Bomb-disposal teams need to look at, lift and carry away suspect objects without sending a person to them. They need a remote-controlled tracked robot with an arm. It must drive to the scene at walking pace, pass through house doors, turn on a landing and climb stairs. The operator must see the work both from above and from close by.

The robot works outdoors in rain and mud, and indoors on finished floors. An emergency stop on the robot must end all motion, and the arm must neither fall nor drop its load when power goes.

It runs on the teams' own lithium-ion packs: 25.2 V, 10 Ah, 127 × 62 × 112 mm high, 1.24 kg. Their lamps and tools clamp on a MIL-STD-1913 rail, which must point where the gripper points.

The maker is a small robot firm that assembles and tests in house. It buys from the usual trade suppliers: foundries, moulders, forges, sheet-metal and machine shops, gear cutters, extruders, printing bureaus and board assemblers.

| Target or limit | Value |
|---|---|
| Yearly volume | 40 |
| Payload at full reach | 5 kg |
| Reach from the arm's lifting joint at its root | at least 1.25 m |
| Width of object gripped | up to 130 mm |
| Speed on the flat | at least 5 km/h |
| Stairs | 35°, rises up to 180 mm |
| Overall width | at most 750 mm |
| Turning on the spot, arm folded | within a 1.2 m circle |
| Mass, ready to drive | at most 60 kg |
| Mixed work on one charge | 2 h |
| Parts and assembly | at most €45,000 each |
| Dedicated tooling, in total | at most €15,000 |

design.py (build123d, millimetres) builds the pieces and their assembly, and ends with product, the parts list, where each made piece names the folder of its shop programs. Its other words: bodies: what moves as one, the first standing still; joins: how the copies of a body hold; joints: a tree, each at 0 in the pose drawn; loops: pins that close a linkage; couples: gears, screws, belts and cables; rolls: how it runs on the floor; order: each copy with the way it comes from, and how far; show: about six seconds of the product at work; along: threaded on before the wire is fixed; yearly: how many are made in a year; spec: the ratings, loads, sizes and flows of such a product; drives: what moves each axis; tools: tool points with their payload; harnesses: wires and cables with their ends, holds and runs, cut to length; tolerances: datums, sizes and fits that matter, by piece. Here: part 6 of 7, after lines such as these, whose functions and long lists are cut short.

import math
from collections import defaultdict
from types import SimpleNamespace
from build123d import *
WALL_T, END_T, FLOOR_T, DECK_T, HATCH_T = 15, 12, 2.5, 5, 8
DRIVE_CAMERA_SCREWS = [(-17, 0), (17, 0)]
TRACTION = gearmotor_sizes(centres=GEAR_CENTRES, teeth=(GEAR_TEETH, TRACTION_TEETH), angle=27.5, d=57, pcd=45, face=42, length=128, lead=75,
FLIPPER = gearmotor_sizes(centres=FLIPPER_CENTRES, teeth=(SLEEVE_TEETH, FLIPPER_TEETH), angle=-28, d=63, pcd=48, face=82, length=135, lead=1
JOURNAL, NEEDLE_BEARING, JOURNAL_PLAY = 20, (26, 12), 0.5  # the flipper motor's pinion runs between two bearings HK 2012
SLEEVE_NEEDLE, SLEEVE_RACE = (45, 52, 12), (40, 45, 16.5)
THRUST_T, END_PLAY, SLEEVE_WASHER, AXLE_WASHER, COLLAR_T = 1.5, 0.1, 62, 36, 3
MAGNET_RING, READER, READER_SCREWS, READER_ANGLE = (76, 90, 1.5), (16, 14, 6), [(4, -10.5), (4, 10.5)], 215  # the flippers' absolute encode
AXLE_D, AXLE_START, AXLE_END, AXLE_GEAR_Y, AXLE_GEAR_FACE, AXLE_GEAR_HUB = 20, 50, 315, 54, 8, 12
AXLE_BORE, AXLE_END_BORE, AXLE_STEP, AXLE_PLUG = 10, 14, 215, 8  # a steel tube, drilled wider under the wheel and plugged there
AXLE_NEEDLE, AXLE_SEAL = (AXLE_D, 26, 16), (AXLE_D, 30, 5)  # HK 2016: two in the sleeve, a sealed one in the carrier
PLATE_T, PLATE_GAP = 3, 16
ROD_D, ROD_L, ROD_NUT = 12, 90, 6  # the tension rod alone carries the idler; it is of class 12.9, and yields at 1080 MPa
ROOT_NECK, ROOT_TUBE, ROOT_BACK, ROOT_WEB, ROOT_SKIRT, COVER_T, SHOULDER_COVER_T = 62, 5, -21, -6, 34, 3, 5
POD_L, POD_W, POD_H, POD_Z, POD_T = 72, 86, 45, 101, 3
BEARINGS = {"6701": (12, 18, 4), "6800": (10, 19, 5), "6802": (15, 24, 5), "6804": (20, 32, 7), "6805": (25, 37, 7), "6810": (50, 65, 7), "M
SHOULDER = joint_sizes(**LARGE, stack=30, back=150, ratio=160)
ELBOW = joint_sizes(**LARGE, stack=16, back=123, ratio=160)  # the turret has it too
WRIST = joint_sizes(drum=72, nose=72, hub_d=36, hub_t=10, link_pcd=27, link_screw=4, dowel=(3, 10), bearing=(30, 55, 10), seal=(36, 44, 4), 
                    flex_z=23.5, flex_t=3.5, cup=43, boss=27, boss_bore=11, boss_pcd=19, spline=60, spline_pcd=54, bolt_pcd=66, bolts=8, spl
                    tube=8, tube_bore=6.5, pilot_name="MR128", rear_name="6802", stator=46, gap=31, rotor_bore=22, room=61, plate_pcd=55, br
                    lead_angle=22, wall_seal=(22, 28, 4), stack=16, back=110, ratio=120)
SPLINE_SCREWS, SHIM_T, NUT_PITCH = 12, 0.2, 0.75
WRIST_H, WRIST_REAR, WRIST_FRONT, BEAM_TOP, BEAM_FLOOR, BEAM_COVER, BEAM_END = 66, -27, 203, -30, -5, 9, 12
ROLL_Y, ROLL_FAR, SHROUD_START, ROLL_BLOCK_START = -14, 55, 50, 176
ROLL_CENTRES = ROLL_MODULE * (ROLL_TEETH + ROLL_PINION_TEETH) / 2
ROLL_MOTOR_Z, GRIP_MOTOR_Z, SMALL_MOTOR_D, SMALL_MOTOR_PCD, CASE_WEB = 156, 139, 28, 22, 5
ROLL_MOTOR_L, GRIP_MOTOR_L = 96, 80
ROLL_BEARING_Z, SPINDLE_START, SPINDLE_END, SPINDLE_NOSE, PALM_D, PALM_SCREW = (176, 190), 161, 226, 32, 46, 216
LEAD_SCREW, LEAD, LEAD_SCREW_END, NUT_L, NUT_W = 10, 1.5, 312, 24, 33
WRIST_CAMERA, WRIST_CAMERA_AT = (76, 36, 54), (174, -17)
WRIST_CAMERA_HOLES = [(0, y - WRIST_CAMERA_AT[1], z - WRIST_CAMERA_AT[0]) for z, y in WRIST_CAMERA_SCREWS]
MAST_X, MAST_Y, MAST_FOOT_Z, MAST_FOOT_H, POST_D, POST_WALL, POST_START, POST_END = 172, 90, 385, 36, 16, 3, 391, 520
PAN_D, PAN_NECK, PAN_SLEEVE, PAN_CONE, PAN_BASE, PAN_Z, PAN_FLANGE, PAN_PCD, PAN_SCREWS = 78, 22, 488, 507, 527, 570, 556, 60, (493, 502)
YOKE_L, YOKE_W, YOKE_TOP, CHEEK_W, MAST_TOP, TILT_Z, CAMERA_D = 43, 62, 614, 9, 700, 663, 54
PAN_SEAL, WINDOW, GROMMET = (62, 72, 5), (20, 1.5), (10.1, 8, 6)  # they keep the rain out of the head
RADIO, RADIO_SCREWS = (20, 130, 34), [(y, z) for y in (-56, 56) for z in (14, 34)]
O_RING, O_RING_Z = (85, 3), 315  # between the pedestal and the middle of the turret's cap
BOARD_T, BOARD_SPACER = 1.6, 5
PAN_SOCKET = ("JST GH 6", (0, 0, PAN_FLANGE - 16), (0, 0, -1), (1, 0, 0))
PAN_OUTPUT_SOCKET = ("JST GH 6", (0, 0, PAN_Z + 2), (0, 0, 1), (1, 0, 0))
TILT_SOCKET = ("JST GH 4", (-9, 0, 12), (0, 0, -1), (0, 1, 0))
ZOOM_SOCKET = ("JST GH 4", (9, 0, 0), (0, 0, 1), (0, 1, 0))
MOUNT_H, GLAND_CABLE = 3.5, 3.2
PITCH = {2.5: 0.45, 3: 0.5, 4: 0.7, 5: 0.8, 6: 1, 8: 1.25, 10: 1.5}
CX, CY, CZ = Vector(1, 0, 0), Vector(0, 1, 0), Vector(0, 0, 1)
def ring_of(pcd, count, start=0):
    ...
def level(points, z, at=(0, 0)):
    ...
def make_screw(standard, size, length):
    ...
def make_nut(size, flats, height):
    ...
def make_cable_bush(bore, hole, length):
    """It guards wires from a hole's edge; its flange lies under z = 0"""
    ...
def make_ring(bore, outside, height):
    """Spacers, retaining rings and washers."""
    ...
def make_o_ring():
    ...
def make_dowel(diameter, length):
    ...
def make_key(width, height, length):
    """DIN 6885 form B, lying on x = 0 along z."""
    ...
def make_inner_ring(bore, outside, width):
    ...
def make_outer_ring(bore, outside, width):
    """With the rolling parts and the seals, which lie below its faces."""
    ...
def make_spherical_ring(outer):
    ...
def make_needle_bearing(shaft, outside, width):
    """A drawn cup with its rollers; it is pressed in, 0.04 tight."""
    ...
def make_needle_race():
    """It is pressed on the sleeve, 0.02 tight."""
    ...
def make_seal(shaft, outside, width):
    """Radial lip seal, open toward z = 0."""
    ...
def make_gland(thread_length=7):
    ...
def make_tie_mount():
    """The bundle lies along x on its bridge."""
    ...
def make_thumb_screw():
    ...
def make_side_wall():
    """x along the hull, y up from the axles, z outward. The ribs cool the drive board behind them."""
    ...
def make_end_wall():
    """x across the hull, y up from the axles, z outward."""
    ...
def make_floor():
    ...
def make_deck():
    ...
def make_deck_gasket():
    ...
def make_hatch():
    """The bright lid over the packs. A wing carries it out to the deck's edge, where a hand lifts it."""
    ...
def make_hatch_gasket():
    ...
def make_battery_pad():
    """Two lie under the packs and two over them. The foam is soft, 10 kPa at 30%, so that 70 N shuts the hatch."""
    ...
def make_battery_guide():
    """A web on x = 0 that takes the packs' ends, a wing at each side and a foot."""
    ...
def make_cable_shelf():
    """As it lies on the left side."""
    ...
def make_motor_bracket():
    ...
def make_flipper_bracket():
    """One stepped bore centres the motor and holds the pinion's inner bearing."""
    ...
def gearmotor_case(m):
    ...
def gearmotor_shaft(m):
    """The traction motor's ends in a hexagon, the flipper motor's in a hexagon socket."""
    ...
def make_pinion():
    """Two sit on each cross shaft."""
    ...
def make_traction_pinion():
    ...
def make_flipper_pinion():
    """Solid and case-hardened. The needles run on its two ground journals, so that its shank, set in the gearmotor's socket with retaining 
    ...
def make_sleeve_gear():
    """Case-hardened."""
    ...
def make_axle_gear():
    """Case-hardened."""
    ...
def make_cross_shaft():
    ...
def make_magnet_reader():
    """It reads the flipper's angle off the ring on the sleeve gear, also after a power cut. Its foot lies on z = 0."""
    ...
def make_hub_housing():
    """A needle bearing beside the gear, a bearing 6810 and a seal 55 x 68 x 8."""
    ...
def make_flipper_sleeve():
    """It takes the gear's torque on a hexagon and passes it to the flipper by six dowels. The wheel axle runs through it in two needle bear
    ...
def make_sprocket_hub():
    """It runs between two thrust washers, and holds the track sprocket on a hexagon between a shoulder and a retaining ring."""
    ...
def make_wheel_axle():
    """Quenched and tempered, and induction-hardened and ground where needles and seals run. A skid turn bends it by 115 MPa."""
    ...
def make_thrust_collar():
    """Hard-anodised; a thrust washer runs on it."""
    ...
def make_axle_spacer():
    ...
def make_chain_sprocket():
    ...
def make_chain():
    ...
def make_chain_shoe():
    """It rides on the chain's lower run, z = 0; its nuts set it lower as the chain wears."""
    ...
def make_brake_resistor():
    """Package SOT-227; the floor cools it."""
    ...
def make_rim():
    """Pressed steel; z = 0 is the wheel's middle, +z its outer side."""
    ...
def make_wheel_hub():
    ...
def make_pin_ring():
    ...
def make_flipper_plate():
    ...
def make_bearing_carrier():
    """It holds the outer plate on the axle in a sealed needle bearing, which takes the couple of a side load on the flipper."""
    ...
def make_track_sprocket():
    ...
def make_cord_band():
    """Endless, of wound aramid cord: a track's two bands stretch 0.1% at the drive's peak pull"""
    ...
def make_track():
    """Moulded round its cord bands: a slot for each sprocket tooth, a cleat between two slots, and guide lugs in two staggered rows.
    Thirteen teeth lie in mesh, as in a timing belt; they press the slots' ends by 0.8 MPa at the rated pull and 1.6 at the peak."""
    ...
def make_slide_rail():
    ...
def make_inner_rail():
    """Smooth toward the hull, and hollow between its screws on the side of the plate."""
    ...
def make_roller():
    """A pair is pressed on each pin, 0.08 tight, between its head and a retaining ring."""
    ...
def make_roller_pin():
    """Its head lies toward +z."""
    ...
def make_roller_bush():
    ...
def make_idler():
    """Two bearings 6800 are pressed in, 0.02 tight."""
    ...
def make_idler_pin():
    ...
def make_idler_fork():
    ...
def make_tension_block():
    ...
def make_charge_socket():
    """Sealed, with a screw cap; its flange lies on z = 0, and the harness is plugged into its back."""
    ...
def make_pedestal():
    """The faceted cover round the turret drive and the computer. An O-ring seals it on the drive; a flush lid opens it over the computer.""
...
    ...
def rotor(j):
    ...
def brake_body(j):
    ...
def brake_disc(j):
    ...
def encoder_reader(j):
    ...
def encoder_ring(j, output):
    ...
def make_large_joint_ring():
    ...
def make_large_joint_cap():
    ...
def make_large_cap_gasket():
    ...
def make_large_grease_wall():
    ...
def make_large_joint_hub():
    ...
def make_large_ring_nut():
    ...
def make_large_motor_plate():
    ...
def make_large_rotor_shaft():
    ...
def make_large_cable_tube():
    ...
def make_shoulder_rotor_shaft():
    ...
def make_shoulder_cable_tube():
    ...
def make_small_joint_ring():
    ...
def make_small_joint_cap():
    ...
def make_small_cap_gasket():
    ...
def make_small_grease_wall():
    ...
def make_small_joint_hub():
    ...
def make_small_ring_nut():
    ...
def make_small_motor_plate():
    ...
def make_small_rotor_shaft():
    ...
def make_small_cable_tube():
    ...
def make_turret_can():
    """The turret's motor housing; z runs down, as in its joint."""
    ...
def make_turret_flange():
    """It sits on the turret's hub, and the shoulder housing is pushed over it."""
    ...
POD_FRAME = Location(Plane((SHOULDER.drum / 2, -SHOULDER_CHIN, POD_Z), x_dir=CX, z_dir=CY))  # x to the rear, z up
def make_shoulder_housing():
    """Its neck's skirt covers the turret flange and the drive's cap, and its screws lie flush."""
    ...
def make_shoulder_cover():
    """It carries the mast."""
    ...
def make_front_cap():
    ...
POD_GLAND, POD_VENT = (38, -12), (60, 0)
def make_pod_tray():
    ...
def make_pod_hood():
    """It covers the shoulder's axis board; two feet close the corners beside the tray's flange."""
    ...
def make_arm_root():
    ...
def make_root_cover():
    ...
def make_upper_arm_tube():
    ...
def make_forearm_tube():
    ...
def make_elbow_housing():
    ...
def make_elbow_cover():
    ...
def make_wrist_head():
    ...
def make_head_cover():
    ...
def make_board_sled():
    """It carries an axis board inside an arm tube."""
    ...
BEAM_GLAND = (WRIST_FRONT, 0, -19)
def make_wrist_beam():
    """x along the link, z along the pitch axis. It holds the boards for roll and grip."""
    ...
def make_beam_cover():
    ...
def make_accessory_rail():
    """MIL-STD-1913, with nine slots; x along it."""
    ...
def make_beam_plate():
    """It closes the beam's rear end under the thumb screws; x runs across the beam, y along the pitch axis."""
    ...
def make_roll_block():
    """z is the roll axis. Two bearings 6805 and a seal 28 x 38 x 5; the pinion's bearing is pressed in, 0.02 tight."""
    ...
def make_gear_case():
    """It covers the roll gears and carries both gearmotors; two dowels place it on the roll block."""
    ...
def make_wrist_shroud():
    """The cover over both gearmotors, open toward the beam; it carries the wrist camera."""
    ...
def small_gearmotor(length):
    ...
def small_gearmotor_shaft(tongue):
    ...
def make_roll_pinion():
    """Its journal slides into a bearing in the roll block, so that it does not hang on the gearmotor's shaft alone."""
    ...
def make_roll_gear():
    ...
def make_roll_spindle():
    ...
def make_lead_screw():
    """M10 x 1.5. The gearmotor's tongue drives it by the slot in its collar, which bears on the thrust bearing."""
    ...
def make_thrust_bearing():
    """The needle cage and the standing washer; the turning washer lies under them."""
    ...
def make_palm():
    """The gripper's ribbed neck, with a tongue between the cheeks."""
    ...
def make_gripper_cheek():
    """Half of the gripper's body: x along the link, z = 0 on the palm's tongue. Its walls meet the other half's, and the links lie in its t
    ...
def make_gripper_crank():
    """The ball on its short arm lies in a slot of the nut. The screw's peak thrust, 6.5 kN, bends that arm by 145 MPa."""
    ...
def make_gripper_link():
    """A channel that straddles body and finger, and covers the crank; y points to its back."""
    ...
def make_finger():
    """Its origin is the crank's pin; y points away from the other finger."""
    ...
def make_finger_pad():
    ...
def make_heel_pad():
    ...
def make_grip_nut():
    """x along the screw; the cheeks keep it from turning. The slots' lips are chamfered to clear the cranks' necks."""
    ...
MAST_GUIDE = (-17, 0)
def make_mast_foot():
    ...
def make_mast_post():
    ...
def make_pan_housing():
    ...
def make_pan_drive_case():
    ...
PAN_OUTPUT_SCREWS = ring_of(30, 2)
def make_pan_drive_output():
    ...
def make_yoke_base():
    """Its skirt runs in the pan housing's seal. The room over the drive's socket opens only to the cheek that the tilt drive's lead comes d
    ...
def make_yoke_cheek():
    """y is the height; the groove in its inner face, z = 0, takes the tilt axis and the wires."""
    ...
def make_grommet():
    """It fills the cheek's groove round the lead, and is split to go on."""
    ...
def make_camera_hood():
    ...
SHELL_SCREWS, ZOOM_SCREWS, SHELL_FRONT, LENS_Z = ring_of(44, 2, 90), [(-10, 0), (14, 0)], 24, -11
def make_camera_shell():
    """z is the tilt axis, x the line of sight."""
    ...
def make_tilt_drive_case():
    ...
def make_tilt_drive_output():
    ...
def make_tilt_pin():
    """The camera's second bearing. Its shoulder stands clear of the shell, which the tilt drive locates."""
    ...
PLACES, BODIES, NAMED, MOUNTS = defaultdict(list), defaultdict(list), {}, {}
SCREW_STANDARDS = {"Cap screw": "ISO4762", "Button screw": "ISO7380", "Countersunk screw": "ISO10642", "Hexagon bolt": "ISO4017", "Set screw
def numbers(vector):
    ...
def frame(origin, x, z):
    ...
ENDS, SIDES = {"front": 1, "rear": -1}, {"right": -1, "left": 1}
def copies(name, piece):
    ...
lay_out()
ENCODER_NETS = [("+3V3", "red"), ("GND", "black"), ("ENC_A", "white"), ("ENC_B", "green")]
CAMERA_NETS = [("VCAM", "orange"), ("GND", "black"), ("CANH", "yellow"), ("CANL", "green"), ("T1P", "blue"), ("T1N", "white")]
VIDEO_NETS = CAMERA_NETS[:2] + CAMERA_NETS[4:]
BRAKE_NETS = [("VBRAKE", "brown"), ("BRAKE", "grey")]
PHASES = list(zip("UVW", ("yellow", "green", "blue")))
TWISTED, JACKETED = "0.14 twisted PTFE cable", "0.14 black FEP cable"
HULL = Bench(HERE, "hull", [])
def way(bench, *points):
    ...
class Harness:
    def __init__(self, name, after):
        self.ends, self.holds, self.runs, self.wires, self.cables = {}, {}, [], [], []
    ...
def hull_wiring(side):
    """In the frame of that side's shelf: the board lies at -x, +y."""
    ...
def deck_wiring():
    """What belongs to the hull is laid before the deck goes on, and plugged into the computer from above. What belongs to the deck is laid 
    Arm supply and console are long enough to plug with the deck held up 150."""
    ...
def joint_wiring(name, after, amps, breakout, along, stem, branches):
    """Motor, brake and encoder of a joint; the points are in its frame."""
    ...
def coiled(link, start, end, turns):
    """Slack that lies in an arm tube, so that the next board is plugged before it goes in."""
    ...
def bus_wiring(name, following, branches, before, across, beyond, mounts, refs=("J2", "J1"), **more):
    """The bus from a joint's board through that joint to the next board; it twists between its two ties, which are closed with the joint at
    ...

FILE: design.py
def arm_wiring():
    turret, shoulder, elbow, wrist = (NAMED[name].bench for name in ("turret", "shoulder", "elbow", "wrist"))
    pod, beam, upper_arm, forearm = shoulder.on(POD_FRAME), NAMED["beam"], NAMED["upper arm"], NAMED["forearm"]
    joint_wiring("turret", "@turret drive", 3, None, None, [(114, -7, 131), (96, -13, 120)], [[(44, -8, 109), (33, -1, 104)], [(42, -20, 108), (31, -21, 102)], [(42, -22, 110)]])
    joint_wiring("shoulder", NAMED["shoulder board"], 4.5, (53, -18, 118), CX, [(78, -17, 84), (64, -17, 92), (62, -18, 110)], [[(41, -14, 119), (33, -6, 116)], [(36, -20, 117)], [(38, -22, 122)]])
    joint_wiring("elbow", NAMED["elbow board"], 3, (62, -23, 97), CX, [(102, -24, 108), (90, -18, 104), (76, -21, 98)], [[(44, -22, 99), (35, -15, 102), (32, -5, 102)], [(34, -23, 98)], [(36, -25, 104)]])
    joint_wiring("wrist", NAMED["wrist board"], 2, (50, 18, 76), CZ, [(133, 24, 71), (121, 18, 66), (100, 21, 58), (66, 22, 57), (53, 19, 63)], [[(46, 16, 87), (36, 8, 92), (27, 2, 91)], [(44, 18, 86), (32, 13, 88)], [(46, 19, 89), (34, 14, 96)]])

    in_root = [(3, 0, -13), (15, 0, -16)]
    in_neck = [(48, 0, -9.5), (62, 0, -6.5)]
    bus_wiring("turret", "shoulder", [("VM", 1, 1, 2.7), ("VM2", 5, 5, 5.9)], way(turret, (114, 6, 131), (96, 8, 120)), [way(turret, (38, 6, 119), (14, 2, 130), (1, 0, 122)), way(shoulder, (0, -56, 84), (0, -48, 95), (0, -45, 108), (0, -36, 116), (1, -35, 125))],
               way(shoulder, (31, -31, 131), (43, -21, 129)) + way(pod, (14, -29, 31), (29, -29.5, 33)), ("turret bus", "shoulder in"), after=NAMED["shoulder board"], a={"after": "@turret drive"}, t1={"after": "@turret drive"})
    bus_wiring("shoulder", "elbow", [("VM2>VM", 5, 1, 5.9)], way(pod, (29, 28, 33), (12, 20, 37), (9, -10, 37)) + way(shoulder, (44, -12, 123), (28, -20, 139), (5, -33, 142)), [way(shoulder, (-31, -24, 142), (-20, -4, 143), (-3, 0, 137)), way(upper_arm, *in_root)],
               way(upper_arm, *in_neck) + coiled(upper_arm, 88, 268, 3) + way(elbow, (180, -28, 102), (160, -28, 109)), ("shoulder out", "upper arm"), after="@elbow drive", a={"after": NAMED["shoulder board"]}, b={"after": NAMED["elbow board"]})
    bus_wiring("elbow", "wrist", [("VM", 1, 1, 3.9)], way(elbow, (91, -31, 108), (78, -34, 100), (45, -34, 98), (32, -36, 105)), [way(elbow, (-10, -37, 117), (-11, -18, 119), (-3, -5, 118)), way(forearm, *in_root)],
               way(forearm, *in_neck) + coiled(forearm, 88, 312, 3) + way(wrist, (211, 28, 65), (191, 28, 72)), ("elbow", "forearm"), after="@wrist drive", a={"after": NAMED["elbow board"]}, b={"after": NAMED["wrist board"]})
    bus_wiring("wrist", "grip", [("VM", 1, 1, 2.7)], way(wrist, (122, 31, 71), (106, 33, 62), (66, 32, 58), (54, 27, 70), (52, 27, 92)), [way(wrist, (15, 24, 105.5), (3, 12, 107), (0, 3, 105)), way(beam, (0, 0, -9), (-4, 7, -20), (-2, 21, -22))],
               way(beam, (28, 21, -25), (35, 8, -31)), ("wrist", "beam"), ("J2", "J2"), after=NAMED["roll board"], a={"after": NAMED["wrist board"]})
    link = Harness("roll bus", NAMED["roll board"])
    link.board("a", NAMED["grip board"], "J1")
    link.board("b", NAMED["roll board"], "J2")
    link.run("a", beam.point(103, 0, -31), "b")
    link.bus(("VM", 1, 1, 0.8))

    block = NAMED["roll unit"]
    for name, x, z, s, amps, points in (("grip", 0, GRIP_MOTOR_Z - GRIP_MOTOR_L, 1, 1.8, [(51, -8, -30), (64, -24, -20), (73, -25, 0), (71, -25, 22)]),
                                        ("roll", ROLL_CENTRES, ROLL_MOTOR_Z - ROLL_MOTOR_L, -1, 0.8, [(123, 8, -30), (113, 24, -20), (102, 25, 0), (78, 25, 48)])):
        harness = Harness(name + " motor", NAMED["roll board"])
        harness.board("a", NAMED[name + " board"], "J3")
        harness.end("m", name.title() + " gearmotor-1", block, "lead", (x, s * (SMALL_MOTOR_D / 2 - 1), z + 8), s * CY, CZ)
        harness.run("a", *way(beam, *points), "m", cover="braid")
        harness.cable(TWISTED, 1.9, "a", "m", PHASES, (7, 8, 9), amps=amps)
        harness.cable(TWISTED, 2.1, "a", "m", ENCODER_NETS, end_pins=(4, 5, 6, 7))
        if name == "roll":
            harness.cable(TWISTED, 1.8, "a", "m", BRAKE_NETS, (6, 10), (8, 9))

    camera = Harness("wrist camera", NAMED["beam gland"])
    camera.board("a", NAMED["roll board"], "J4", fitted_in_place=True)
    camera.hold("g", beam, Vector(BEAM_GLAND) + 10 * CX, CX, by=NAMED["beam gland"])
    camera.tie("t", "shroud", GLAND_CABLE)
    camera.end("b", "Wrist camera-1", block, "lead", (ROLL_FAR + 20, WRIST_CAMERA_AT[1], WRIST_CAMERA_AT[0] - WRIST_CAMERA[0] / 2), -CZ, CX)
    camera.run("a", *way(beam, (163, 12, -24), (180, 4, -21)), "g")
    camera.run("g", *way(beam, (227, -5, -19), (231, -24, -14), (220, -41, 2), (196, -41, 35), (176, -38, 78), (158, -22, 93)), "t", *way(beam, (112, -8, 94), (98, 22, 96), (102, 46, 101), (114, 44, 106), (119, 22, 107)), "b")
    camera.cable(JACKETED, GLAND_CABLE, "a", "b", CAMERA_NETS, amps=0.15)


def mast_wiring():
    pod, post = NAMED["shoulder"].bench.on(POD_FRAME), HULL.on(Pos(MAST_X, MAST_Y))
    axis = post.on(frame((0, 0, TILT_Z), CX, -CY))
    mast = Harness("mast", "Pan housing-1")
    mast.board("a", NAMED["shoulder board"], "J4", after=NAMED["shoulder board"])
    mast.hold("g", pod, (*POD_GLAND, POD_H + 10), CZ, by=NAMED["pod gland"])
    mast.end("b", "Pan drive-1", post, *PAN_SOCKET, fitted_in_place=True)
    mast.run("a", *way(pod, (25, -18, 24), (35, -13, 29)), "g")
    mast.run("g", *way(post, (-46, -59, 425), (-40, -42, 452), (-24, -14, 452), (-17, -1, 432), (*MAST_GUIDE, MAST_FOOT_Z + MAST_FOOT_H), (*MAST_GUIDE, MAST_FOOT_Z), (-20, 0, 374), (-8.5, 0, 360), (3, 0, 374), (0, 0, 395), (0, 0, POST_END)), "b")
    mast.cable(JACKETED, GLAND_CABLE, "a", "b", CAMERA_NETS, amps=0.5)

    tilt = Harness("tilt", "@camera")
    tilt.end("a", "Pan drive output-1", post, *PAN_OUTPUT_SOCKET)
    tilt.end("b", "Tilt drive output-1", axis, "lead", (0, -4.5, YOKE_W / 2 + 3), -CY, CX)
    tilt.run("a", *way(post, (0, -4, 586), (0, -24, 592), *[(0, -(YOKE_W + GROMMET[2]) / 2, YOKE_TOP - k * GROMMET[1]) for k in (1, 0)]), "b")
    tilt.cable("0.08 twisted PTFE cable", 2.3, "a", "b", CAMERA_NETS, amps=0.3)
    zoom = Harness("zoom camera", "Zoom camera-1")
    zoom.end("a", "Tilt drive-1", axis, *TILT_SOCKET)
    zoom.end("b", "Zoom camera-1", axis, *ZOOM_SOCKET)
    zoom.run("a", *way(axis, (-9, -4, 3), (-13, 2, 5), (-8, 11, 6), (4, 13, 6), (12, 6, 8)), "b")
    for pin, (net, colour) in enumerate(VIDEO_NETS, 1):
        zoom.wire(net, f"a.{pin}", f"b.{pin}", f"AWG28 {colour} PTFE", 0.1)


for side in SIDES:
    hull_wiring(side)
deck_wiring()
arm_wiring()
mast_wiring()


# ================================================================ pieces
ALU, SHEET, ALLOY, STAINLESS, STEEL, POM = "aluminium 6061-T6", "aluminium 5052-H32", "aluminium 7075-T6", "stainless steel 303", "alloy steel 42CrMo4", "acetal (POM)"
ANODISED, BLACK, BLACK_PLASTIC, RUBBER, BRIGHT = "#17181b anodised", "#17181b paint", "#1b1c1f plastic", "#33353a rubber", "aluminium"


def made(material, finish, *names):
    return {name: {"folder": name.lower().replace(" ", "_"), "material": material, "finish": finish} for name in names}


def bought(title, material, finish, grams, *threads):
    return {"bought": title, "material": material, "finish": finish, "grams": grams, **({"threads": [t for group in threads for t in group]} if threads else {})}


def thread(points, into, size, depth, male=False, pitch=None):
    return [{"male": male, "d": size, "pitch": pitch or PITCH[size], "from": numbers(p), "to": numbers(Vector(p) + into * depth)} for p in points]


def sold_as_one(title, parts, material="steel", finish="steel"):
    """parts: name, grams and threads of each."""
    return {name: bought(title, material, finish, *rest) for name, *rest in parts}


def bearing_pieces(size, grams=None):
    parts = [(f"Bearing {size} outer ring", 0.65), (f"Bearing {size} inner ring", 0.35)]
    if grams is None:
        return {name: {"bought": "BEARING " + size} for name, _ in parts}
    return sold_as_one("ball bearing {} 2RS {} x {} x {}".format(size, *BEARINGS[size]), [(name, round(share * grams, 1)) for name, share in parts])


def joint_pieces(size, j, reducer, torques, grams):
    spline, cup, plug, outer, inner, brake, encoder = grams
    return {**sold_as_one(f"strain wave reducer component set, high-torque series, size {reducer}, {j.ratio}:1, {torques[0]} Nm average, {torques[1]} Nm peak",
                          [("Circular spline " + reducer, spline), ("Flexspline " + reducer, cup), ("Wave generator " + reducer, plug)]),
            "Friction shim " + reducer: bought(f"diamond-coated friction shim for reducer size {reducer}", "steel", "steel", round(j.boss ** 2 / 1400, 1)),
            **sold_as_one("crossed roller bearing {} x {} x {}".format(*j.bearing), [(size + " output bearing outer ring", outer), (size + " output bearing inner ring", inner)]),
            size + " rotor shim": bought(f"shim ring for the seat of a bearing {j.rear_name}, 1.3 to 1.7 thick in steps of 0.05", "steel", "steel", round(j.rear[1] ** 2 / 540, 1)),
            **sold_as_one(f"spring-applied brake {j.brake_d} mm, {torques[2]} Nm, 24 V 6 W", [(size + " brake", brake), (size + " brake disc", 10)]),
            **sold_as_one(f"dual magnetic ring encoder {j.brake_d} mm, 3.3 V, RS-485", [(size + " encoder", encoder), (size + " encoder motor ring", 3), (size + " encoder output ring", 4)], "plastic", "green plastic")}


def frameless(length, j, amps, torque, grams):
    return sold_as_one(f"frameless brushless motor {j.stator} x {j.stack}, 24 V {amps} A, {torque} Nm", [(length + " stator", grams[0]), (length + " rotor", grams[1])], "steel", "copper")


TRACTION_THREADS, FLIPPER_THREADS = (thread(level(ring_of(m.pcd, 4, 45), 0), -CZ, 5, 10) for m in (TRACTION, FLIPPER))
SMALL_MOTOR_THREADS = thread(level(ring_of(SMALL_MOTOR_PCD, 2, 90), 0), -CZ, 3, 6)
SWITCH_THREAD = thread([(0, 0, 0)], -CZ, 16, 10, True, 1)
PIECES = {
    **made(ALU, ANODISED, "Side wall", "End wall", "Hub housing", "Radio box", "Idler fork", "Tension block", "Bearing carrier", "Large joint ring", "Small joint ring", "Large joint cap", "Small joint cap", "Turret flange", "Shoulder housing", "Front cap", "Arm root",
           "Elbow housing", "Wrist head", "Upper arm tube", "Forearm tube", "Wrist beam", "Roll block", "Palm", "Gripper cheek", "Idler", "Gripper link", "Finger", "Mast foot", "Mast post", "Yoke cheek"),
    **made(ALU, BRIGHT, "Hatch", "Motor bracket", "Flipper bracket", "Axle spacer", "Thrust collar", "Large grease wall", "Small grease wall", "Turret can", "Large motor plate", "Small motor plate", "Gear case", "Large cable tube", "Shoulder cable tube", "Small cable tube"),
    **made(ALLOY, BRIGHT, "Flipper sleeve", "Wheel hub", "Large joint hub", "Small joint hub", "Large rotor shaft", "Shoulder rotor shaft", "Small rotor shaft", "Roll spindle", "Sprocket hub", "Roll gear"),
    **made(ALLOY, ANODISED, "Gripper crank", "Track sprocket"),
    **made(ALU, ANODISED, "Floor", "Deck", "Flipper plate", "Service lid", "Shoulder cover", "Elbow cover", "Root cover", "Head cover", "Beam plate"),
    **made(SHEET, BRIGHT, "Battery guide", "Cable shelf"), **made(SHEET, ANODISED, "Pod tray"),
    **made(STEEL, "blackened steel", "Roll pinion", "Cross shaft", "Large ring nut", "Small ring nut"), **made(STEEL, "zinc steel", "Wheel axle"),
    **made("case-hardening steel 16MnCr5", "blackened steel", "Pinion", "Traction pinion", "Flipper pinion", "Sleeve gear", "Axle gear"),
    **made(STAINLESS, "stainless steel", "Idler pin", "Lead screw", "Tilt pin"),
    **made("phosphor bronze", "bronze", "Grip nut"),
    **made(POM, BLACK_PLASTIC, "Slide rail", "Inner rail", "Roller", "Roller bush", "Chain shoe"),
    **made("PA12", BLACK_PLASTIC, "Pedestal", "Console", "Pod hood", "Board sled", "Beam cover", "Wrist shroud", "Pan housing", "Yoke base", "Camera hood", "Camera shell"),
    **made("rubber EPDM", "black rubber", "Deck gasket", "Lid gasket", "Finger pad", "Heel pad"), **made("foam", "black foam", "Battery pad", "Hatch gasket", "Large cap gasket", "Small cap gasket"),
    **made("rubber NR", RUBBER, "Track"),
    **made("FR4", "green", "Power board", "Hull drive board", "Axis board"),
    # Cap screws and tension rods are of class 12.9. Every screw in metal is set with threadlocker, which also seals those through the hull.
    **{name: {"bought": f"{SCREW_STANDARDS[name.rsplit(' ', 1)[0]]} {name.split()[-1]}", "finish": "zinc steel" if name.startswith(("Cap", "Threaded")) else "stainless steel"} for name in PLACES if name.rsplit(" ", 1)[0] in SCREW_STANDARDS},
    **{name: {"bought": "ISO2338 " + name.split()[-1]} for name in PLACES if name.startswith("Dowel")},
    **{name: {"bought": "parallel key DIN 6885 B " + name.split()[-1], "material": "steel C45", "finish": "steel"} for name in PLACES if name.startswith("Key")},
    **{name: {"bought": f"spiral retaining ring for shaft {name.split()[-1]}", "material": "spring steel", "finish": "steel", "flexible": True} for name in PLACES if name.startswith("Retaining ring")},
    **{name: {"bought": "radial shaft seal " + name.split()[-1], "material": "rubber NBR", "finish": "black rubber"} for name in PLACES if name.startswith("Seal")},
    "Thin nut M12": {"bought": "ISO4035 M12", "finish": "zinc steel"},
    "Nut M5": {"bought": "ISO4032 M5", "finish": "zinc steel"},
    "O-ring": {"bought": "ORING {}x{}".format(*O_RING)},
    "Roller pin": bought("headed pin 8 x 68.5 with ring groove", "stainless steel 303", "stainless steel", 28),
    **{name: piece for size in ("6800", "6802", "6804", "6805") for name, piece in bearing_pieces(size).items()}, **bearing_pieces("6810", 52), **bearing_pieces("6701", 3), **bearing_pieces("MR128", 1.1),
    **sold_as_one("spherical plain bearing GE 12 C, 12 x 22 x 10, PTFE lined, 28 kN static", [("Bearing GE12 outer ring", 8), ("Bearing GE12 inner ring", 8)]),
    "Needle bearing": bought("drawn cup needle roller bearing HK 2012, 20 x 26 x 12, 10 kN static", "steel", "steel", 14),
    "Sleeve needle bearing": bought("drawn cup needle roller bearing HK 4512, 45 x 52 x 12, 27 kN static", "steel", "steel", 33),
    "Needle race": bought("needle bearing inner ring LR 40 x 45 x 16.5", "steel", "steel", 41),
    "Axle needle bearing": bought("drawn cup needle roller bearing HK 2016, 20 x 26 x 16, 20 kN static", "steel", "steel", 16),
    "Carrier needle bearing": bought("drawn cup needle roller bearing HK 2016 2RS, sealed, 20 x 26 x 16, 11 kN static", "steel", "steel", 18),
    "Sleeve thrust washer": bought("plain thrust washer 45 x 62 x 1.5, dry running", "PA6-GF30", "dark grey plastic", 3),
    "Axle thrust washer": bought("plain thrust washer 20 x 36 x 1.5, dry running", "PA6-GF30", "dark grey plastic", 1.5),
    "Axle plug": bought("sealing plug 14 x 8", "rubber NBR", "black rubber", 1.5),
    "Accessory rail": bought("accessory rail MIL-STD-1913, 108 long", "aluminium", ANODISED, 29),
    "Charge socket": bought("sealed panel socket M16 with cap, two poles, 60 V 8 A", "brass", BLACK, 24, thread([(0, 0, 0)], -CZ, 16, 12, True, 1)),
    "Panel nut M16": bought("thin panel nut M16x1, hexagon 19, 3 thick", "brass", "nickel", 2.8, thread([(0, 0, 0)], CZ, 16, 3, pitch=1)),
    **sold_as_one("absolute magnetic ring encoder 76 x 90, 3.3 V, RS-485", [("Magnet ring", 14), ("Magnet reader", 4)], "plastic", BLACK_PLASTIC),
    "Cord band": {**bought("endless wound aramid cord band 29.5 x 0.8, rubberised, 10 kN", "aramid", RUBBER, 45), "flexible": True},
    **sold_as_one("needle thrust bearing AXK 1024 with washers", [("Thrust bearing", 6), ("Thrust washer", 3)]),
    **joint_pieces("Large", ELBOW, "25", (140, 229, 1.5), (210, 84, 126, 113, 47, 150, 14)), **joint_pieces("Small", WRIST, "17", (51, 70, 0.5), (75, 30, 45, 80, 40, 80, 8)),
    **frameless("Shoulder", SHOULDER, 4.5, 1.25, (388, 126)), **frameless("Large", ELBOW, 3, 0.75, (220, 70)), **frameless("Small", WRIST, 2, 0.35, (120, 40)),
    **sold_as_one("brushless planetary gear motor 24 V 400 W, 12:1, with brake and encoder", [("Traction gearmotor", 1250, TRACTION_THREADS), ("Traction gearmotor shaft", 60)], finish=BLACK),
    **sold_as_one("brushless planetary gear motor 24 V 140 W, 169:1, 45 Nm, 56 Nm peak, hexagon socket output, with brake and encoder", [("Flipper gearmotor", 1530, FLIPPER_THREADS), ("Flipper gearmotor shaft", 55)], finish=BLACK),
    **sold_as_one("brushless planetary gear motor 24 V 20 W, 231:1, with brake and multi-turn absolute encoder", [("Roll gearmotor", 230, SMALL_MOTOR_THREADS), ("Roll gearmotor shaft", 6)]),
    **sold_as_one("brushless planetary gear motor 24 V 50 W, 70:1, with multi-turn absolute encoder", [("Grip gearmotor", 190, SMALL_MOTOR_THREADS), ("Grip gearmotor shaft", 6)]),
    **sold_as_one("pan servo actuator 24 V 8 W with slip ring, CAN", [("Pan drive", 140), ("Pan drive output", 25, thread(level(PAN_OUTPUT_SCREWS, PAN_Z), -CZ, 3, 5.5))], "aluminium", BLACK),
    **sold_as_one("tilt servo actuator 24 V 4 W with slip ring, CAN", [("Tilt drive", 55), ("Tilt drive output", 7, thread([(0, 0, YOKE_W / 2 + 6)], -CZ, 3, 7))], "aluminium", BLACK),
    "Chain sprocket": bought("sprocket ISO 606 06B-1, 16 teeth, bore 20 with keyway", "steel C45", "steel", 135),
    "Chain": bought("lube-free roller chain ISO 606 06B-1, 116 links", "steel", "dark grey steel", 450),
    **{name: bought("pneumatic wheel 13 x 5.00-6, chevron tread, steel rim with 4 holes on 90", *part)
       for name, *part in (("Tyre", "rubber", RUBBER, 1650), ("Rim", "steel", "#c3c8d0 paint", 850), ("Tyre valve", "rubber", "black rubber", 6))},
    "Wheel pin": bought("clevis pin ISO 2341 B 8 x 38", "stainless steel 304", "stainless steel", 18),
    "Pin ring": bought("split ring 20, wire 1.2", "stainless spring steel 301", "stainless steel", 0.55),
    "Plate spacer": bought("round spacer M5 x 16, tapped through", "aluminium", BLACK, 2.5, thread([(0, 0, 0)], CZ, 5, PLATE_GAP)),
    "Board spacer": bought("spacer sleeve 3.2 x 6 x 5", "PA6", "white plastic", 0.1),
    "Thermal pad": bought("thermal gap pad 120 x 22 x 1", "silicone", "grey rubber", 7),
    "Pod thermal pad": bought("soft thermal gap pad 30 x 30 x 5.5, 3 W/mK", "silicone", "grey rubber", 14),
    "Battery": bought("lithium-ion battery pack 7S3P, 25.2 V 10 Ah 30 A, with protection board, thermistor and pull strap", "plastic", "#4a4f3c plastic", 1240),  # 21 cells of 47 g, case and board
    "Computer": bought("robot computer with video encoder and network switch, 24 V 15 W", "aluminium", BLACK, 330),
    "Radio": bought("COFDM mesh radio 24 V 12 W", "aluminium", BRIGHT, 150, thread([(0, y, z) for y, z in RADIO_SCREWS], -CX, 3, 7)),
    "Aerial": bought("whip aerial 2.4 GHz on a spring foot", "plastic", BLACK_PLASTIC, 60, thread([(0, 0, 0)], -CZ, 12, 10, True, 1)),
    "Panel nut M12": bought("thin panel nut M12x1, hexagon 14, 2 thick", "brass", "nickel", 1, thread([(0, 0, 0)], CZ, 12, 2, pitch=1)),
    "Panel nut M8": bought("thin panel nut M8x0.75, hexagon 10, 2 thick", "brass", "nickel", 0.6, thread([(0, 0, 0)], CZ, 8, 2, pitch=0.75)),
    "Stop button": bought("emergency stop head, 16 mm, twist to release", "plastic", "#b3201c plastic", 14, SWITCH_THREAD),
    "Main switch": bought("rotary switch head, 16 mm, with fluted knob", "aluminium", BRIGHT, 14, SWITCH_THREAD),
    "Main switch knob": bought("rotary switch head, 16 mm, with fluted knob", "plastic", BLACK_PLASTIC, 8),
    "Contact block": bought("contact block, two poles, 60 V DC 5 A, for 16 mm heads", "plastic", BLACK_PLASTIC, 6, thread([(0, 0, -5)], -CZ, 16, 6, pitch=1)),
    "Drive camera": bought("drive camera with two lamps, 24 V 4 W, Ethernet", "aluminium", BLACK, 80, thread(level(DRIVE_CAMERA_SCREWS, 0), CZ, 4, 8)),
    "Wrist camera": bought("gripper camera with lamp, 24 V 4 W, Ethernet", "aluminium", BLACK, 160, thread(WRIST_CAMERA_HOLES, CX, 3, 7)),
    "Zoom camera": bought("zoom camera block 24 V 3 W, Ethernet", "plastic", BLACK_PLASTIC, 45, thread(level(ZOOM_SCREWS, -22), CZ, 3, 6)),
    "Gland": bought("cable gland M8 x 0.75", "brass", BLACK, 6, thread([(0, 0, 0)], -CZ, 8, 7, True, 0.75)),
    "Long gland": bought("cable gland M8 x 0.75, long thread", "brass", BLACK, 7, thread([(0, 0, 0)], -CZ, 8, BEAM_END, True, 0.75)),
    "Window": bought("glass disc 20 x 1.5", "glass", "clear glass", 1.2),
    "Grommet": bought("split cable grommet 10 x 8 x 6", "rubber EPDM", "black rubber", 0.5),
    "Brake resistor": bought("thick-film power resistor SOT-227, 2.7 ohm 200 W, with leads", "aluminium", BLACK, 32),
    "Cable bush 7": bought("flanged cable bush 6 x 7 x 4.5", "PA6", "white plastic", 0.06),
    "Cable bush 12": bought("flanged cable bush 10.5 x 12 x 5", "PA6", "white plastic", 0.2),
    "Cable bush 13": bought("flanged cable bush 11.5 x 13 x 5", "PA6", "white plastic", 0.2),
    "Cable bush 22": bought("flanged cable bush 20 x 22 x 6", "PA6", "white plastic", 0.5),
    "Tie mount": bought("adhesive cable tie mount 12 x 12", "PA6", BLACK_PLASTIC, 0.3),
    "Vent": bought("pressure vent M8 x 0.75", "PA6", BLACK_PLASTIC, 3, thread([(0, 0, 0)], -CZ, 8, 5, True, 0.75)),
    "Thumb screw": bought("knurled thumb screw M4 x 8", "stainless steel", BLACK, 11, thread([(0, 0, 0)], -CZ, 4, 8, True)),
}
PIECES["Countersunk screw M5x14"]["finish"] = "blackened stainless steel"
PIECES["Lead screw"]["threads"] = thread([(0, 0, LEAD_SCREW_END)], -CZ, LEAD_SCREW, LEAD_SCREW_END - SPINDLE_END - 4, True)
PIECES["Grip nut"]["threads"] = thread([(-NUT_L / 2, 0, 0)], CX, LEAD_SCREW, NUT_L)
for size, j in (("Large", ELBOW), ("Small", WRIST)):
    PIECES[size + " joint hub"]["threads"] = thread([(0, 0, j.flex_z - SHIM_T)], -CZ, j.thread, j.flex_z - SHIM_T - j.bearing_end - 0.4, True, NUT_PITCH)
    PIECES[size + " ring nut"]["threads"] = thread([(0, 0, j.bearing_end)], CZ, j.thread, j.nut_end - j.bearing_end, pitch=NUT_PITCH)

if __name__ == "__main__":
    assembly = Compound(children=[
        *copies("Floor", make_floor()),  # Floor
        *copies("Battery guide", make_battery_guide()),  # Battery guide
        *copies("Battery pad", make_battery_pad()),  # Battery pad
        *copies("Power board", make_power_board()),  # Power board
        *copies("End wall", make_end_wall()),  # End wall
        *copies("Motor bracket", make_motor_bracket()),  # Motor bracket

        *copies("Pinion", make_pinion()),  # Pinion
        *copies("Traction pinion", make_traction_pinion()),  # Traction pinion
        *copies("Flipper bracket", make_flipper_bracket()),  # Flipper bracket
        *copies("Flipper pinion", make_flipper_pinion()),  # Flipper pinion
        *copies("Side wall", make_side_wall()),  # Side wall
        *copies("Hub housing", make_hub_housing()),  # Hub housing
        *copies("Flipper sleeve", make_flipper_sleeve()),  # Flipper sleeve
        *copies("Thrust collar", make_thrust_collar()),  # Thrust collar
        *copies("Sleeve gear", make_sleeve_gear()),  # Sleeve gear
        *copies("Cross shaft", make_cross_shaft()),  # Cross shaft
        *copies("Wheel axle", make_wheel_axle()),  # Wheel axle
        *copies("Axle spacer", make_axle_spacer()),  # Axle spacer
        *copies("Axle gear", make_axle_gear()),  # Axle gear
        *copies("Hull drive board", make_hull_drive_board()),  # Hull drive board
        *copies("Chain shoe", make_chain_shoe()),  # Chain shoe
        *copies("Cable shelf", make_cable_shelf()),  # Cable shelf
        *copies("Deck gasket", make_deck_gasket()),  # Deck gasket
        *copies("Deck", make_deck()),  # Deck
        *copies("Axis board", make_axis_board()),  # Axis board
        *copies("Large joint ring", make_large_joint_ring()),  # Large joint ring
        *copies("Large joint hub", make_large_joint_hub()),  # Large joint hub
        *copies("Large ring nut", make_large_ring_nut()),  # Large ring nut
        *copies("Large cable tube", make_large_cable_tube()),  # Large cable tube
        *copies("Large rotor shaft", make_large_rotor_shaft()),  # Large rotor shaft
        *copies("Turret can", make_turret_can()),  # Turret can
        *copies("Large joint cap", make_large_joint_cap()),  # Large joint cap
        *copies("Large cap gasket", make_large_cap_gasket()),  # Large cap gasket
        *copies("Large grease wall", make_large_grease_wall()),  # Large grease wall
        *copies("Large motor plate", make_large_motor_plate()),  # Large motor plate
        *copies("Console", make_console()),  # Console
        *copies("Radio box", make_radio_box()),  # Radio box
        *copies("Pedestal", make_pedestal()),  # Pedestal
        *copies("Lid gasket", make_lid_gasket()),  # Lid gasket
        *copies("Service lid", make_service_lid()),  # Service lid
        *copies("Turret flange", make_turret_flange()),  # Turret flange
        *copies("Shoulder cable tube", make_shoulder_cable_tube()),  # Shoulder cable tube
        *copies("Shoulder rotor shaft", make_shoulder_rotor_shaft()),  # Shoulder rotor shaft
        *copies("Shoulder housing", make_shoulder_housing()),  # Shoulder housing
        *copies("Pod tray", make_pod_tray()),  # Pod tray
        *copies("Pod hood", make_pod_hood()),  # Pod hood
        *copies("Elbow housing", make_elbow_housing()),  # Elbow housing
        *copies("Arm root", make_arm_root()),  # Arm root
        *copies("Board sled", make_board_sled()),  # Board sled
        *copies("Upper arm tube", make_upper_arm_tube()),  # Upper arm tube
        *copies("Small joint ring", make_small_joint_ring()),  # Small joint ring
        *copies("Small joint hub", make_small_joint_hub()),  # Small joint hub
        *copies("Small ring nut", make_small_ring_nut()),  # Small ring nut
        *copies("Small cable tube", make_small_cable_tube()),  # Small cable tube
        *copies("Small rotor shaft", make_small_rotor_shaft()),  # Small rotor shaft
        *copies("Wrist head", make_wrist_head()),  # Wrist head
        *copies("Small joint cap", make_small_joint_cap()),  # Small joint cap
        *copies("Small cap gasket", make_small_cap_gasket()),  # Small cap gasket
        *copies("Small grease wall", make_small_grease_wall()),  # Small grease wall
        *copies("Small motor plate", make_small_motor_plate()),  # Small motor plate
        *copies("Forearm tube", make_forearm_tube()),  # Forearm tube
        *copies("Wrist beam", make_wrist_beam()),  # Wrist beam
        *copies("Roll block", make_roll_block()),  # Roll block
        *copies("Roll spindle", make_roll_spindle()),  # Roll spindle
        *copies("Roll gear", make_roll_gear()),  # Roll gear
        *copies("Lead screw", make_lead_screw()),  # Lead screw
        *copies("Gear case", make_gear_case()),  # Gear case
        *copies("Roll pinion", make_roll_pinion()),  # Roll pinion
        *copies("Palm", make_palm()),  # Palm
        *copies("Grip nut", make_grip_nut()),  # Grip nut
        *copies("Gripper cheek", make_gripper_cheek()),  # Gripper cheek
        *copies("Gripper crank", make_gripper_crank()),  # Gripper crank
        *copies("Gripper link", make_gripper_link()),  # Gripper link
        *copies("Finger", make_finger()),  # Finger
        *copies("Finger pad", make_finger_pad()),  # Finger pad
        *copies("Heel pad", make_heel_pad()),  # Heel pad
        *copies("Wrist shroud", make_wrist_shroud()),  # Wrist shroud
        *copies("Beam plate", make_beam_plate()),  # Beam plate
        *copies("Beam cover", make_beam_cover()),  # Beam cover
        *copies("Head cover", make_head_cover()),  # Head cover
        *copies("Elbow cover", make_elbow_cover()),  # Elbow cover
        *copies("Root cover", make_root_cover()),  # Root cover
        *copies("Front cap", make_front_cap()),  # Front cap
        *copies("Shoulder cover", make_shoulder_cover()),  # Shoulder cover
        *copies("Mast foot", make_mast_foot()),  # Mast foot
        *copies("Mast post", make_mast_post()),  # Mast post
        *copies("Pan housing", make_pan_housing()),  # Pan housing
        *copies("Yoke base", make_yoke_base()),  # Yoke base
        *copies("Camera shell", make_camera_shell()),  # Camera shell
        *copies("Yoke cheek", make_yoke_cheek()),  # Yoke cheek
        *copies("Tilt pin", make_tilt_pin()),  # Tilt pin
        *copies("Camera hood", make_camera_hood()),  # Camera hood
        *copies("Flipper plate", make_flipper_plate()),  # Flipper plate
        *copies("Tension block", make_tension_block()),  # Tension block
        *copies("Inner rail", make_inner_rail()),  # Inner rail
        *copies("Roller bush", make_roller_bush()),  # Roller bush
        *copies("Idler", make_idler()),  # Idler
        *copies("Idler pin", make_idler_pin()),  # Idler pin
        *copies("Idler fork", make_idler_fork()),  # Idler fork
        *copies("Sprocket hub", make_sprocket_hub()),  # Sprocket hub
        *copies("Track sprocket", make_track_sprocket()),  # Track sprocket
        *copies("Bearing carrier", make_bearing_carrier()),  # Bearing carrier
        *copies("Slide rail", make_slide_rail()),  # Slide rail
        *copies("Roller", make_roller()),  # Roller
        *copies("Track", make_track()),  # Track
        *copies("Wheel hub", make_wheel_hub()),  # Wheel hub
        *copies("Hatch gasket", make_hatch_gasket()),  # Hatch gasket
        *copies("Hatch", make_hatch()),  # Hatch
        *copies("Aerial", make_aerial()),  # Aerial
        *copies("Battery", make_battery()),  # Battery
        *copies("Bearing 6701 inner ring", make_inner_ring(*BEARINGS["6701"])),  # Bearing 6701 inner ring
        *copies("Bearing 6701 outer ring", make_outer_ring(*BEARINGS["6701"])),  # Bearing 6701 outer ring
        *copies("Bearing 6800 inner ring", make_inner_ring(*BEARINGS["6800"])),  # Bearing 6800 inner ring
        *copies("Bearing 6800 outer ring", make_outer_ring(*BEARINGS["6800"])),  # Bearing 6800 outer ring
        *copies("Bearing 6802 inner ring", make_inner_ring(*BEARINGS["6802"])),  # Bearing 6802 inner ring
        *copies("Bearing 6802 outer ring", make_outer_ring(*BEARINGS["6802"])),  # Bearing 6802 outer ring
        *copies("Bearing 6804 inner ring", make_inner_ring(*BEARINGS["6804"])),  # Bearing 6804 inner ring
        *copies("Bearing 6804 outer ring", make_outer_ring(*BEARINGS["6804"])),  # Bearing 6804 outer ring
        *copies("Bearing 6805 inner ring", make_inner_ring(*BEARINGS["6805"])),  # Bearing 6805 inner ring
        *copies("Bearing 6805 outer ring", make_outer_ring(*BEARINGS["6805"])),  # Bearing 6805 outer ring
        *copies("Bearing 6810 inner ring", make_inner_ring(*BEARINGS["6810"])),  # Bearing 6810 inner ring
        *copies("Bearing 6810 outer ring", make_outer_ring(*BEARINGS["6810"])),  # Bearing 6810 outer ring
        *copies("Bearing GE12 inner ring", make_spherical_ring(outer=False)),  # Bearing GE12 inner ring
        *copies("Bearing GE12 outer ring", make_spherical_ring(outer=True)),  # Bearing GE12 outer ring
        *copies("Bearing MR128 inner ring", make_inner_ring(*BEARINGS["MR128"])),  # Bearing MR128 inner ring
        *copies("Bearing MR128 outer ring", make_outer_ring(*BEARINGS["MR128"])),  # Bearing MR128 outer ring
        *copies("Board spacer", make_ring(3.2, 6, BOARD_SPACER)),  # Board spacer
        *copies("Brake resistor", make_brake_resistor()),  # Brake resistor
        *copies("Button screw M2.5x8", make_screw("ISO7380", 2.5, 8)),  # Button screw M2.5x8
        *copies("Button screw M3x10", make_screw("ISO7380", 3, 10)),  # Button screw M3x10
        *copies("Button screw M3x14", make_screw("ISO7380", 3, 14)),  # Button screw M3x14
        *copies("Button screw M3x5", make_screw("ISO7380", 3, 5)),  # Button screw M3x5
        *copies("Button screw M3x6", make_screw("ISO7380", 3, 6)),  # Button screw M3x6
        *copies("Button screw M3x8", make_screw("ISO7380", 3, 8)),  # Button screw M3x8
        *copies("Button screw M4x10", make_screw("ISO7380", 4, 10)),  # Button screw M4x10
        *copies("Button screw M4x12", make_screw("ISO7380", 4, 12)),  # Button screw M4x12
        *copies("Button screw M4x8", make_screw("ISO7380", 4, 8)),  # Button screw M4x8
        *copies("Button screw M5x10", make_screw("ISO7380", 5, 10)),  # Button screw M5x10
        *copies("Button screw M5x12", make_screw("ISO7380", 5, 12)),  # Button screw M5x12
        *copies("Button screw M5x14", make_screw("ISO7380", 5, 14)),  # Button screw M5x14
        *copies("Button screw M5x20", make_screw("ISO7380", 5, 20)),  # Button screw M5x20
        *copies("Button screw M5x8", make_screw("ISO7380", 5, 8)),  # Button screw M5x8
        *copies("Button screw M6x20", make_screw("ISO7380", 6, 20)),  # Button screw M6x20
        *copies("Cable bush 12", make_cable_bush(10.5, 12, DECK_T)),  # Cable bush 12
        *copies("Cable bush 13", make_cable_bush(11.5, 13, -BEAM_FLOOR)),  # Cable bush 13
        *copies("Cable bush 22", make_cable_bush(20, 22, -ROOT_WEB)),  # Cable bush 22
        *copies("Cable bush 7", make_cable_bush(6, 7, 4.5)),  # Cable bush 7
        *copies("Cap screw M2.5x10", make_screw("ISO4762", 2.5, 10)),  # Cap screw M2.5x10
        *copies("Cap screw M3x10", make_screw("ISO4762", 3, 10)),  # Cap screw M3x10
        *copies("Cap screw M3x14", make_screw("ISO4762", 3, 14)),  # Cap screw M3x14
        *copies("Cap screw M3x22", make_screw("ISO4762", 3, 22)),  # Cap screw M3x22
        *copies("Cap screw M3x25", make_screw("ISO4762", 3, 25)),  # Cap screw M3x25
        *copies("Cap screw M3x45", make_screw("ISO4762", 3, 45)),  # Cap screw M3x45
        *copies("Cap screw M3x6", make_screw("ISO4762", 3, 6)),  # Cap screw M3x6
        *copies("Cap screw M3x8", make_screw("ISO4762", 3, 8)),  # Cap screw M3x8
        *copies("Cap screw M4x10", make_screw("ISO4762", 4, 10)),  # Cap screw M4x10
        *copies("Cap screw M4x16", make_screw("ISO4762", 4, 16)),  # Cap screw M4x16
        *copies("Cap screw M4x20", make_screw("ISO4762", 4, 20)),  # Cap screw M4x20
        *copies("Cap screw M4x25", make_screw("ISO4762", 4, 25)),  # Cap screw M4x25
        *copies("Cap screw M4x35", make_screw("ISO4762", 4, 35)),  # Cap screw M4x35
        *copies("Cap screw M4x60", make_screw("ISO4762", 4, 60)),  # Cap screw M4x60
        *copies("Cap screw M4x8", make_screw("ISO4762", 4, 8)),  # Cap screw M4x8
        *copies("Cap screw M5x12", make_screw("ISO4762", 5, 12)),  # Cap screw M5x12
        *copies("Cap screw M5x16", make_screw("ISO4762", 5, 16)),  # Cap screw M5x16
        *copies("Cap screw M5x20", make_screw("ISO4762", 5, 20)),  # Cap screw M5x20
        *copies("Cap screw M6x20", make_screw("ISO4762", 6, 20)),  # Cap screw M6x20
        *copies("Chain", make_chain()),  # Chain
        *copies("Chain sprocket", make_chain_sprocket()),  # Chain sprocket
        *copies("Circular spline 17", circular_spline(WRIST)),  # Circular spline 17
        *copies("Circular spline 25", circular_spline(ELBOW)),  # Circular spline 25
        *copies("Computer", make_computer()),  # Computer
        *copies("Contact block", make_contact_block()),  # Contact block
        *copies("Cord band", make_cord_band()),  # Cord band
        *copies("Countersunk screw M3x10", make_screw("ISO10642", 3, 10)),  # Countersunk screw M3x10
        *copies("Countersunk screw M3x12", make_screw("ISO10642", 3, 12)),  # Countersunk screw M3x12
        *copies("Countersunk screw M5x14", make_screw("ISO10642", 5, 14)),  # Countersunk screw M5x14
        *copies("Countersunk screw M5x16", make_screw("ISO10642", 5, 16)),  # Countersunk screw M5x16
        *copies("Countersunk screw M5x20", make_screw("ISO10642", 5, 20)),  # Countersunk screw M5x20
        *copies("Dowel 3x10", make_dowel(3, 10)),  # Dowel 3x10
        *copies("Dowel 5x12", make_dowel(5, 12)),  # Dowel 5x12
        *copies("Dowel 6x16", make_dowel(6, 16)),  # Dowel 6x16
        *copies("Dowel 6x28", make_dowel(6, 28)),  # Dowel 6x28
        *copies("Dowel 6x36", make_dowel(6, 36)),  # Dowel 6x36
        *copies("Dowel 6x8", make_dowel(6, 8)),  # Dowel 6x8
        *copies("Dowel 8x50", make_dowel(8, 50)),  # Dowel 8x50
        *copies("Drive camera", make_drive_camera()),  # Drive camera
        *copies("Sleeve needle bearing", make_needle_bearing(*SLEEVE_NEEDLE)),  # Sleeve needle bearing
        *copies("Needle race", make_needle_race()),  # Needle race
        *copies("Axle needle bearing", make_needle_bearing(*AXLE_NEEDLE)),  # Axle needle bearing
        *copies("Carrier needle bearing", make_needle_bearing(*AXLE_NEEDLE)),  # Carrier needle bearing
        *copies("Sleeve thrust washer", make_ring(SLEEVE_RACE[1] + 0.2, SLEEVE_WASHER, THRUST_T)),  # Sleeve thrust washer
        *copies("Axle thrust washer", make_ring(AXLE_D + 0.2, AXLE_WASHER, THRUST_T)),  # Axle thrust washer
        *copies("Axle plug", make_dowel(AXLE_END_BORE - 0.05, AXLE_PLUG)),  # Axle plug
        *copies("Charge socket", make_charge_socket()),  # Charge socket
        *copies("Accessory rail", make_accessory_rail()),  # Accessory rail
        *copies("Flexspline 17", flexspline(WRIST)),  # Flexspline 17
        *copies("Flexspline 25", flexspline(ELBOW)),  # Flexspline 25
        *copies("Flipper gearmotor", gearmotor_case(FLIPPER)),  # Flipper gearmotor
        *copies("Flipper gearmotor shaft", gearmotor_shaft(FLIPPER)),  # Flipper gearmotor shaft
        *copies("Friction shim 17", friction_shim(WRIST)),  # Friction shim 17
        *copies("Friction shim 25", friction_shim(ELBOW)),  # Friction shim 25
        *copies("Gland", make_gland()),  # Gland
        *copies("Grip gearmotor", small_gearmotor(GRIP_MOTOR_L)),  # Grip gearmotor
        *copies("Grip gearmotor shaft", small_gearmotor_shaft(tongue=True)),  # Grip gearmotor shaft
        *copies("Grommet", make_grommet()),  # Grommet
        *copies("Hexagon bolt M8x10", make_screw("ISO4017", 8, 10)),  # Hexagon bolt M8x10
        *copies("Key 2x2x8", make_key(2, 2, 8)),  # Key 2x2x8
        *copies("Key 4x4x8", make_key(4, 4, 8)),  # Key 4x4x8
        *copies("Key 6x6x12", make_key(6, 6, 12)),  # Key 6x6x12
        *copies("Key 6x6x16", make_key(6, 6, 16)),  # Key 6x6x16
        *copies("Key 6x6x18", make_key(6, 6, 18)),  # Key 6x6x18
        *copies("Large brake", brake_body(ELBOW)),  # Large brake
        *copies("Large brake disc", brake_disc(ELBOW)),  # Large brake disc
        *copies("Large encoder", encoder_reader(ELBOW)),  # Large encoder
        *copies("Large encoder motor ring", encoder_ring(ELBOW, output=False)),  # Large encoder motor ring
        *copies("Large encoder output ring", encoder_ring(ELBOW, output=True)),  # Large encoder output ring
        *copies("Large output bearing inner ring", make_inner_ring(*ELBOW.bearing)),  # Large output bearing inner ring
        *copies("Large output bearing outer ring", make_outer_ring(*ELBOW.bearing)),  # Large output bearing outer ring
        *copies("Large rotor", rotor(ELBOW)),  # Large rotor
        *copies("Large stator", stator(ELBOW)),  # Large stator
        *copies("Large rotor shim", rotor_shim(ELBOW)),  # Large rotor shim
        *copies("Long gland", make_gland(BEAM_END)),  # Long gland
        *copies("Magnet reader", make_magnet_reader()),  # Magnet reader
        *copies("Magnet ring", make_ring(*MAGNET_RING)),  # Magnet ring
        *copies("Main switch", make_main_switch()),  # Main switch
        *copies("Main switch knob", make_switch_knob()),  # Main switch knob
        *copies("Needle bearing", make_needle_bearing(JOURNAL, *NEEDLE_BEARING)),  # Needle bearing
        *copies("Nut M5", make_nut(5, 8, 4.7)),  # Nut M5
        *copies("O-ring", make_o_ring()),  # O-ring
        *copies("Pan drive", make_pan_drive_case()),  # Pan drive
        *copies("Pan drive output", make_pan_drive_output()),  # Pan drive output
        *copies("Panel nut M12", make_nut(12, 14, 2)),  # Panel nut M12
        *copies("Panel nut M16", make_nut(16, 19, 3)),  # Panel nut M16
        *copies("Panel nut M8", make_nut(8, 10, 2)),  # Panel nut M8
        *copies("Pin ring", make_pin_ring()),  # Pin ring
        *copies("Plate spacer", make_ring(5, 10, PLATE_GAP)),  # Plate spacer
        *copies("Radio", make_radio()),  # Radio
        *copies("Retaining ring 10", make_ring(9, 13, 1)),  # Retaining ring 10
        *copies("Retaining ring 15", make_ring(14.2, 18, 1)),  # Retaining ring 15
        *copies("Retaining ring 20", make_ring(19, 23.5, 1.2)),  # Retaining ring 20
        *copies("Retaining ring 22", make_ring(21.2, 25.5, 1)),  # Retaining ring 22
        *copies("Retaining ring 25", make_ring(23.9, 28, 1.2)),  # Retaining ring 25
        *copies("Retaining ring 32", make_ring(30.3, 37, 1.6)),  # Retaining ring 32
        *copies("Retaining ring 34", make_ring(32.3, 39, 1.6)),  # Retaining ring 34
        *copies("Retaining ring 8", make_ring(7, 11, 0.8)),  # Retaining ring 8
        *copies("Rim", make_rim()),  # Rim
        *copies("Roll gearmotor", small_gearmotor(ROLL_MOTOR_L)),  # Roll gearmotor
        *copies("Roll gearmotor shaft", small_gearmotor_shaft(tongue=False)),  # Roll gearmotor shaft
        *copies("Roller pin", make_roller_pin()),  # Roller pin
        *copies("Seal 20x30x5", make_seal(*AXLE_SEAL)),  # Seal 20x30x5
        *copies("Seal 22x28x4", make_seal(*WRIST.wall_seal)),  # Seal 22x28x4
        *copies("Seal 28x38x5", make_seal(28, 38, 5)),  # Seal 28x38x5
        *copies("Seal 30x37x4", make_seal(*ELBOW.wall_seal)),  # Seal 30x37x4
        *copies("Seal 36x44x4", make_seal(36, 44, 4)),  # Seal 36x44x4
        *copies("Seal 50x60x5", make_seal(50, 60, 5)),  # Seal 50x60x5
        *copies("Seal 55x68x8", make_seal(55, 68, 8)),  # Seal 55x68x8
        *copies("Seal 62x72x5", make_seal(*PAN_SEAL)),  # Seal 62x72x5
        *copies("Set screw M4x6", make_screw("ISO4026", 4, 6)),  # Set screw M4x6
        *copies("Set screw M5x6", make_screw("ISO4026", 5, 6)),  # Set screw M5x6
        *copies("Shoulder rotor", rotor(SHOULDER)),  # Shoulder rotor
        *copies("Shoulder stator", stator(SHOULDER)),  # Shoulder stator
        *copies("Small brake", brake_body(WRIST)),  # Small brake
        *copies("Small brake disc", brake_disc(WRIST)),  # Small brake disc
        *copies("Small encoder", encoder_reader(WRIST)),  # Small encoder
        *copies("Small encoder motor ring", encoder_ring(WRIST, output=False)),  # Small encoder motor ring
        *copies("Small encoder output ring", encoder_ring(WRIST, output=True)),  # Small encoder output ring
        *copies("Small output bearing inner ring", make_inner_ring(*WRIST.bearing)),  # Small output bearing inner ring
        *copies("Small output bearing outer ring", make_outer_ring(*WRIST.bearing)),  # Small output bearing outer ring
        *copies("Small rotor", rotor(WRIST)),  # Small rotor
        *copies("Small stator", stator(WRIST)),  # Small stator
        *copies("Small rotor shim", rotor_shim(WRIST)),  # Small rotor shim
        *copies("Stop button", make_stop_button()),  # Stop button
        *copies("Tapping screw 2.9x16", make_screw("TAPPING", 2.9, 16)),  # Tapping screw 2.9x16
        *copies("Tapping screw 2.9x8", make_screw("TAPPING", 2.9, 8)),  # Tapping screw 2.9x8
        *copies("Tapping screw 2.9x9.5", make_screw("TAPPING", 2.9, 9.5)),  # Tapping screw 2.9x9.5
        *copies("Thermal pad", make_thermal_pad()),  # Thermal pad
        *copies("Pod thermal pad", make_pod_thermal_pad()),  # Pod thermal pad
        *copies("Thin nut M12", make_nut(ROD_D, 18, ROD_NUT)),  # Thin nut M12
        *copies("Threaded rod M12x90", make_screw("ROD", 12, 90)),  # Threaded rod M12x90
        *copies("Threaded rod M5x70", make_screw("ROD", 5, 70)),  # Threaded rod M5x70
        *copies("Thrust bearing", make_thrust_bearing()),  # Thrust bearing
        *copies("Thrust washer", make_ring(10, 24, 1)),  # Thrust washer
        *copies("Thumb screw", make_thumb_screw()),  # Thumb screw
        *copies("Tie mount", make_tie_mount()),  # Tie mount
        *copies("Tilt drive", make_tilt_drive_case()),  # Tilt drive
        *copies("Tilt drive output", make_tilt_drive_output()),  # Tilt drive output
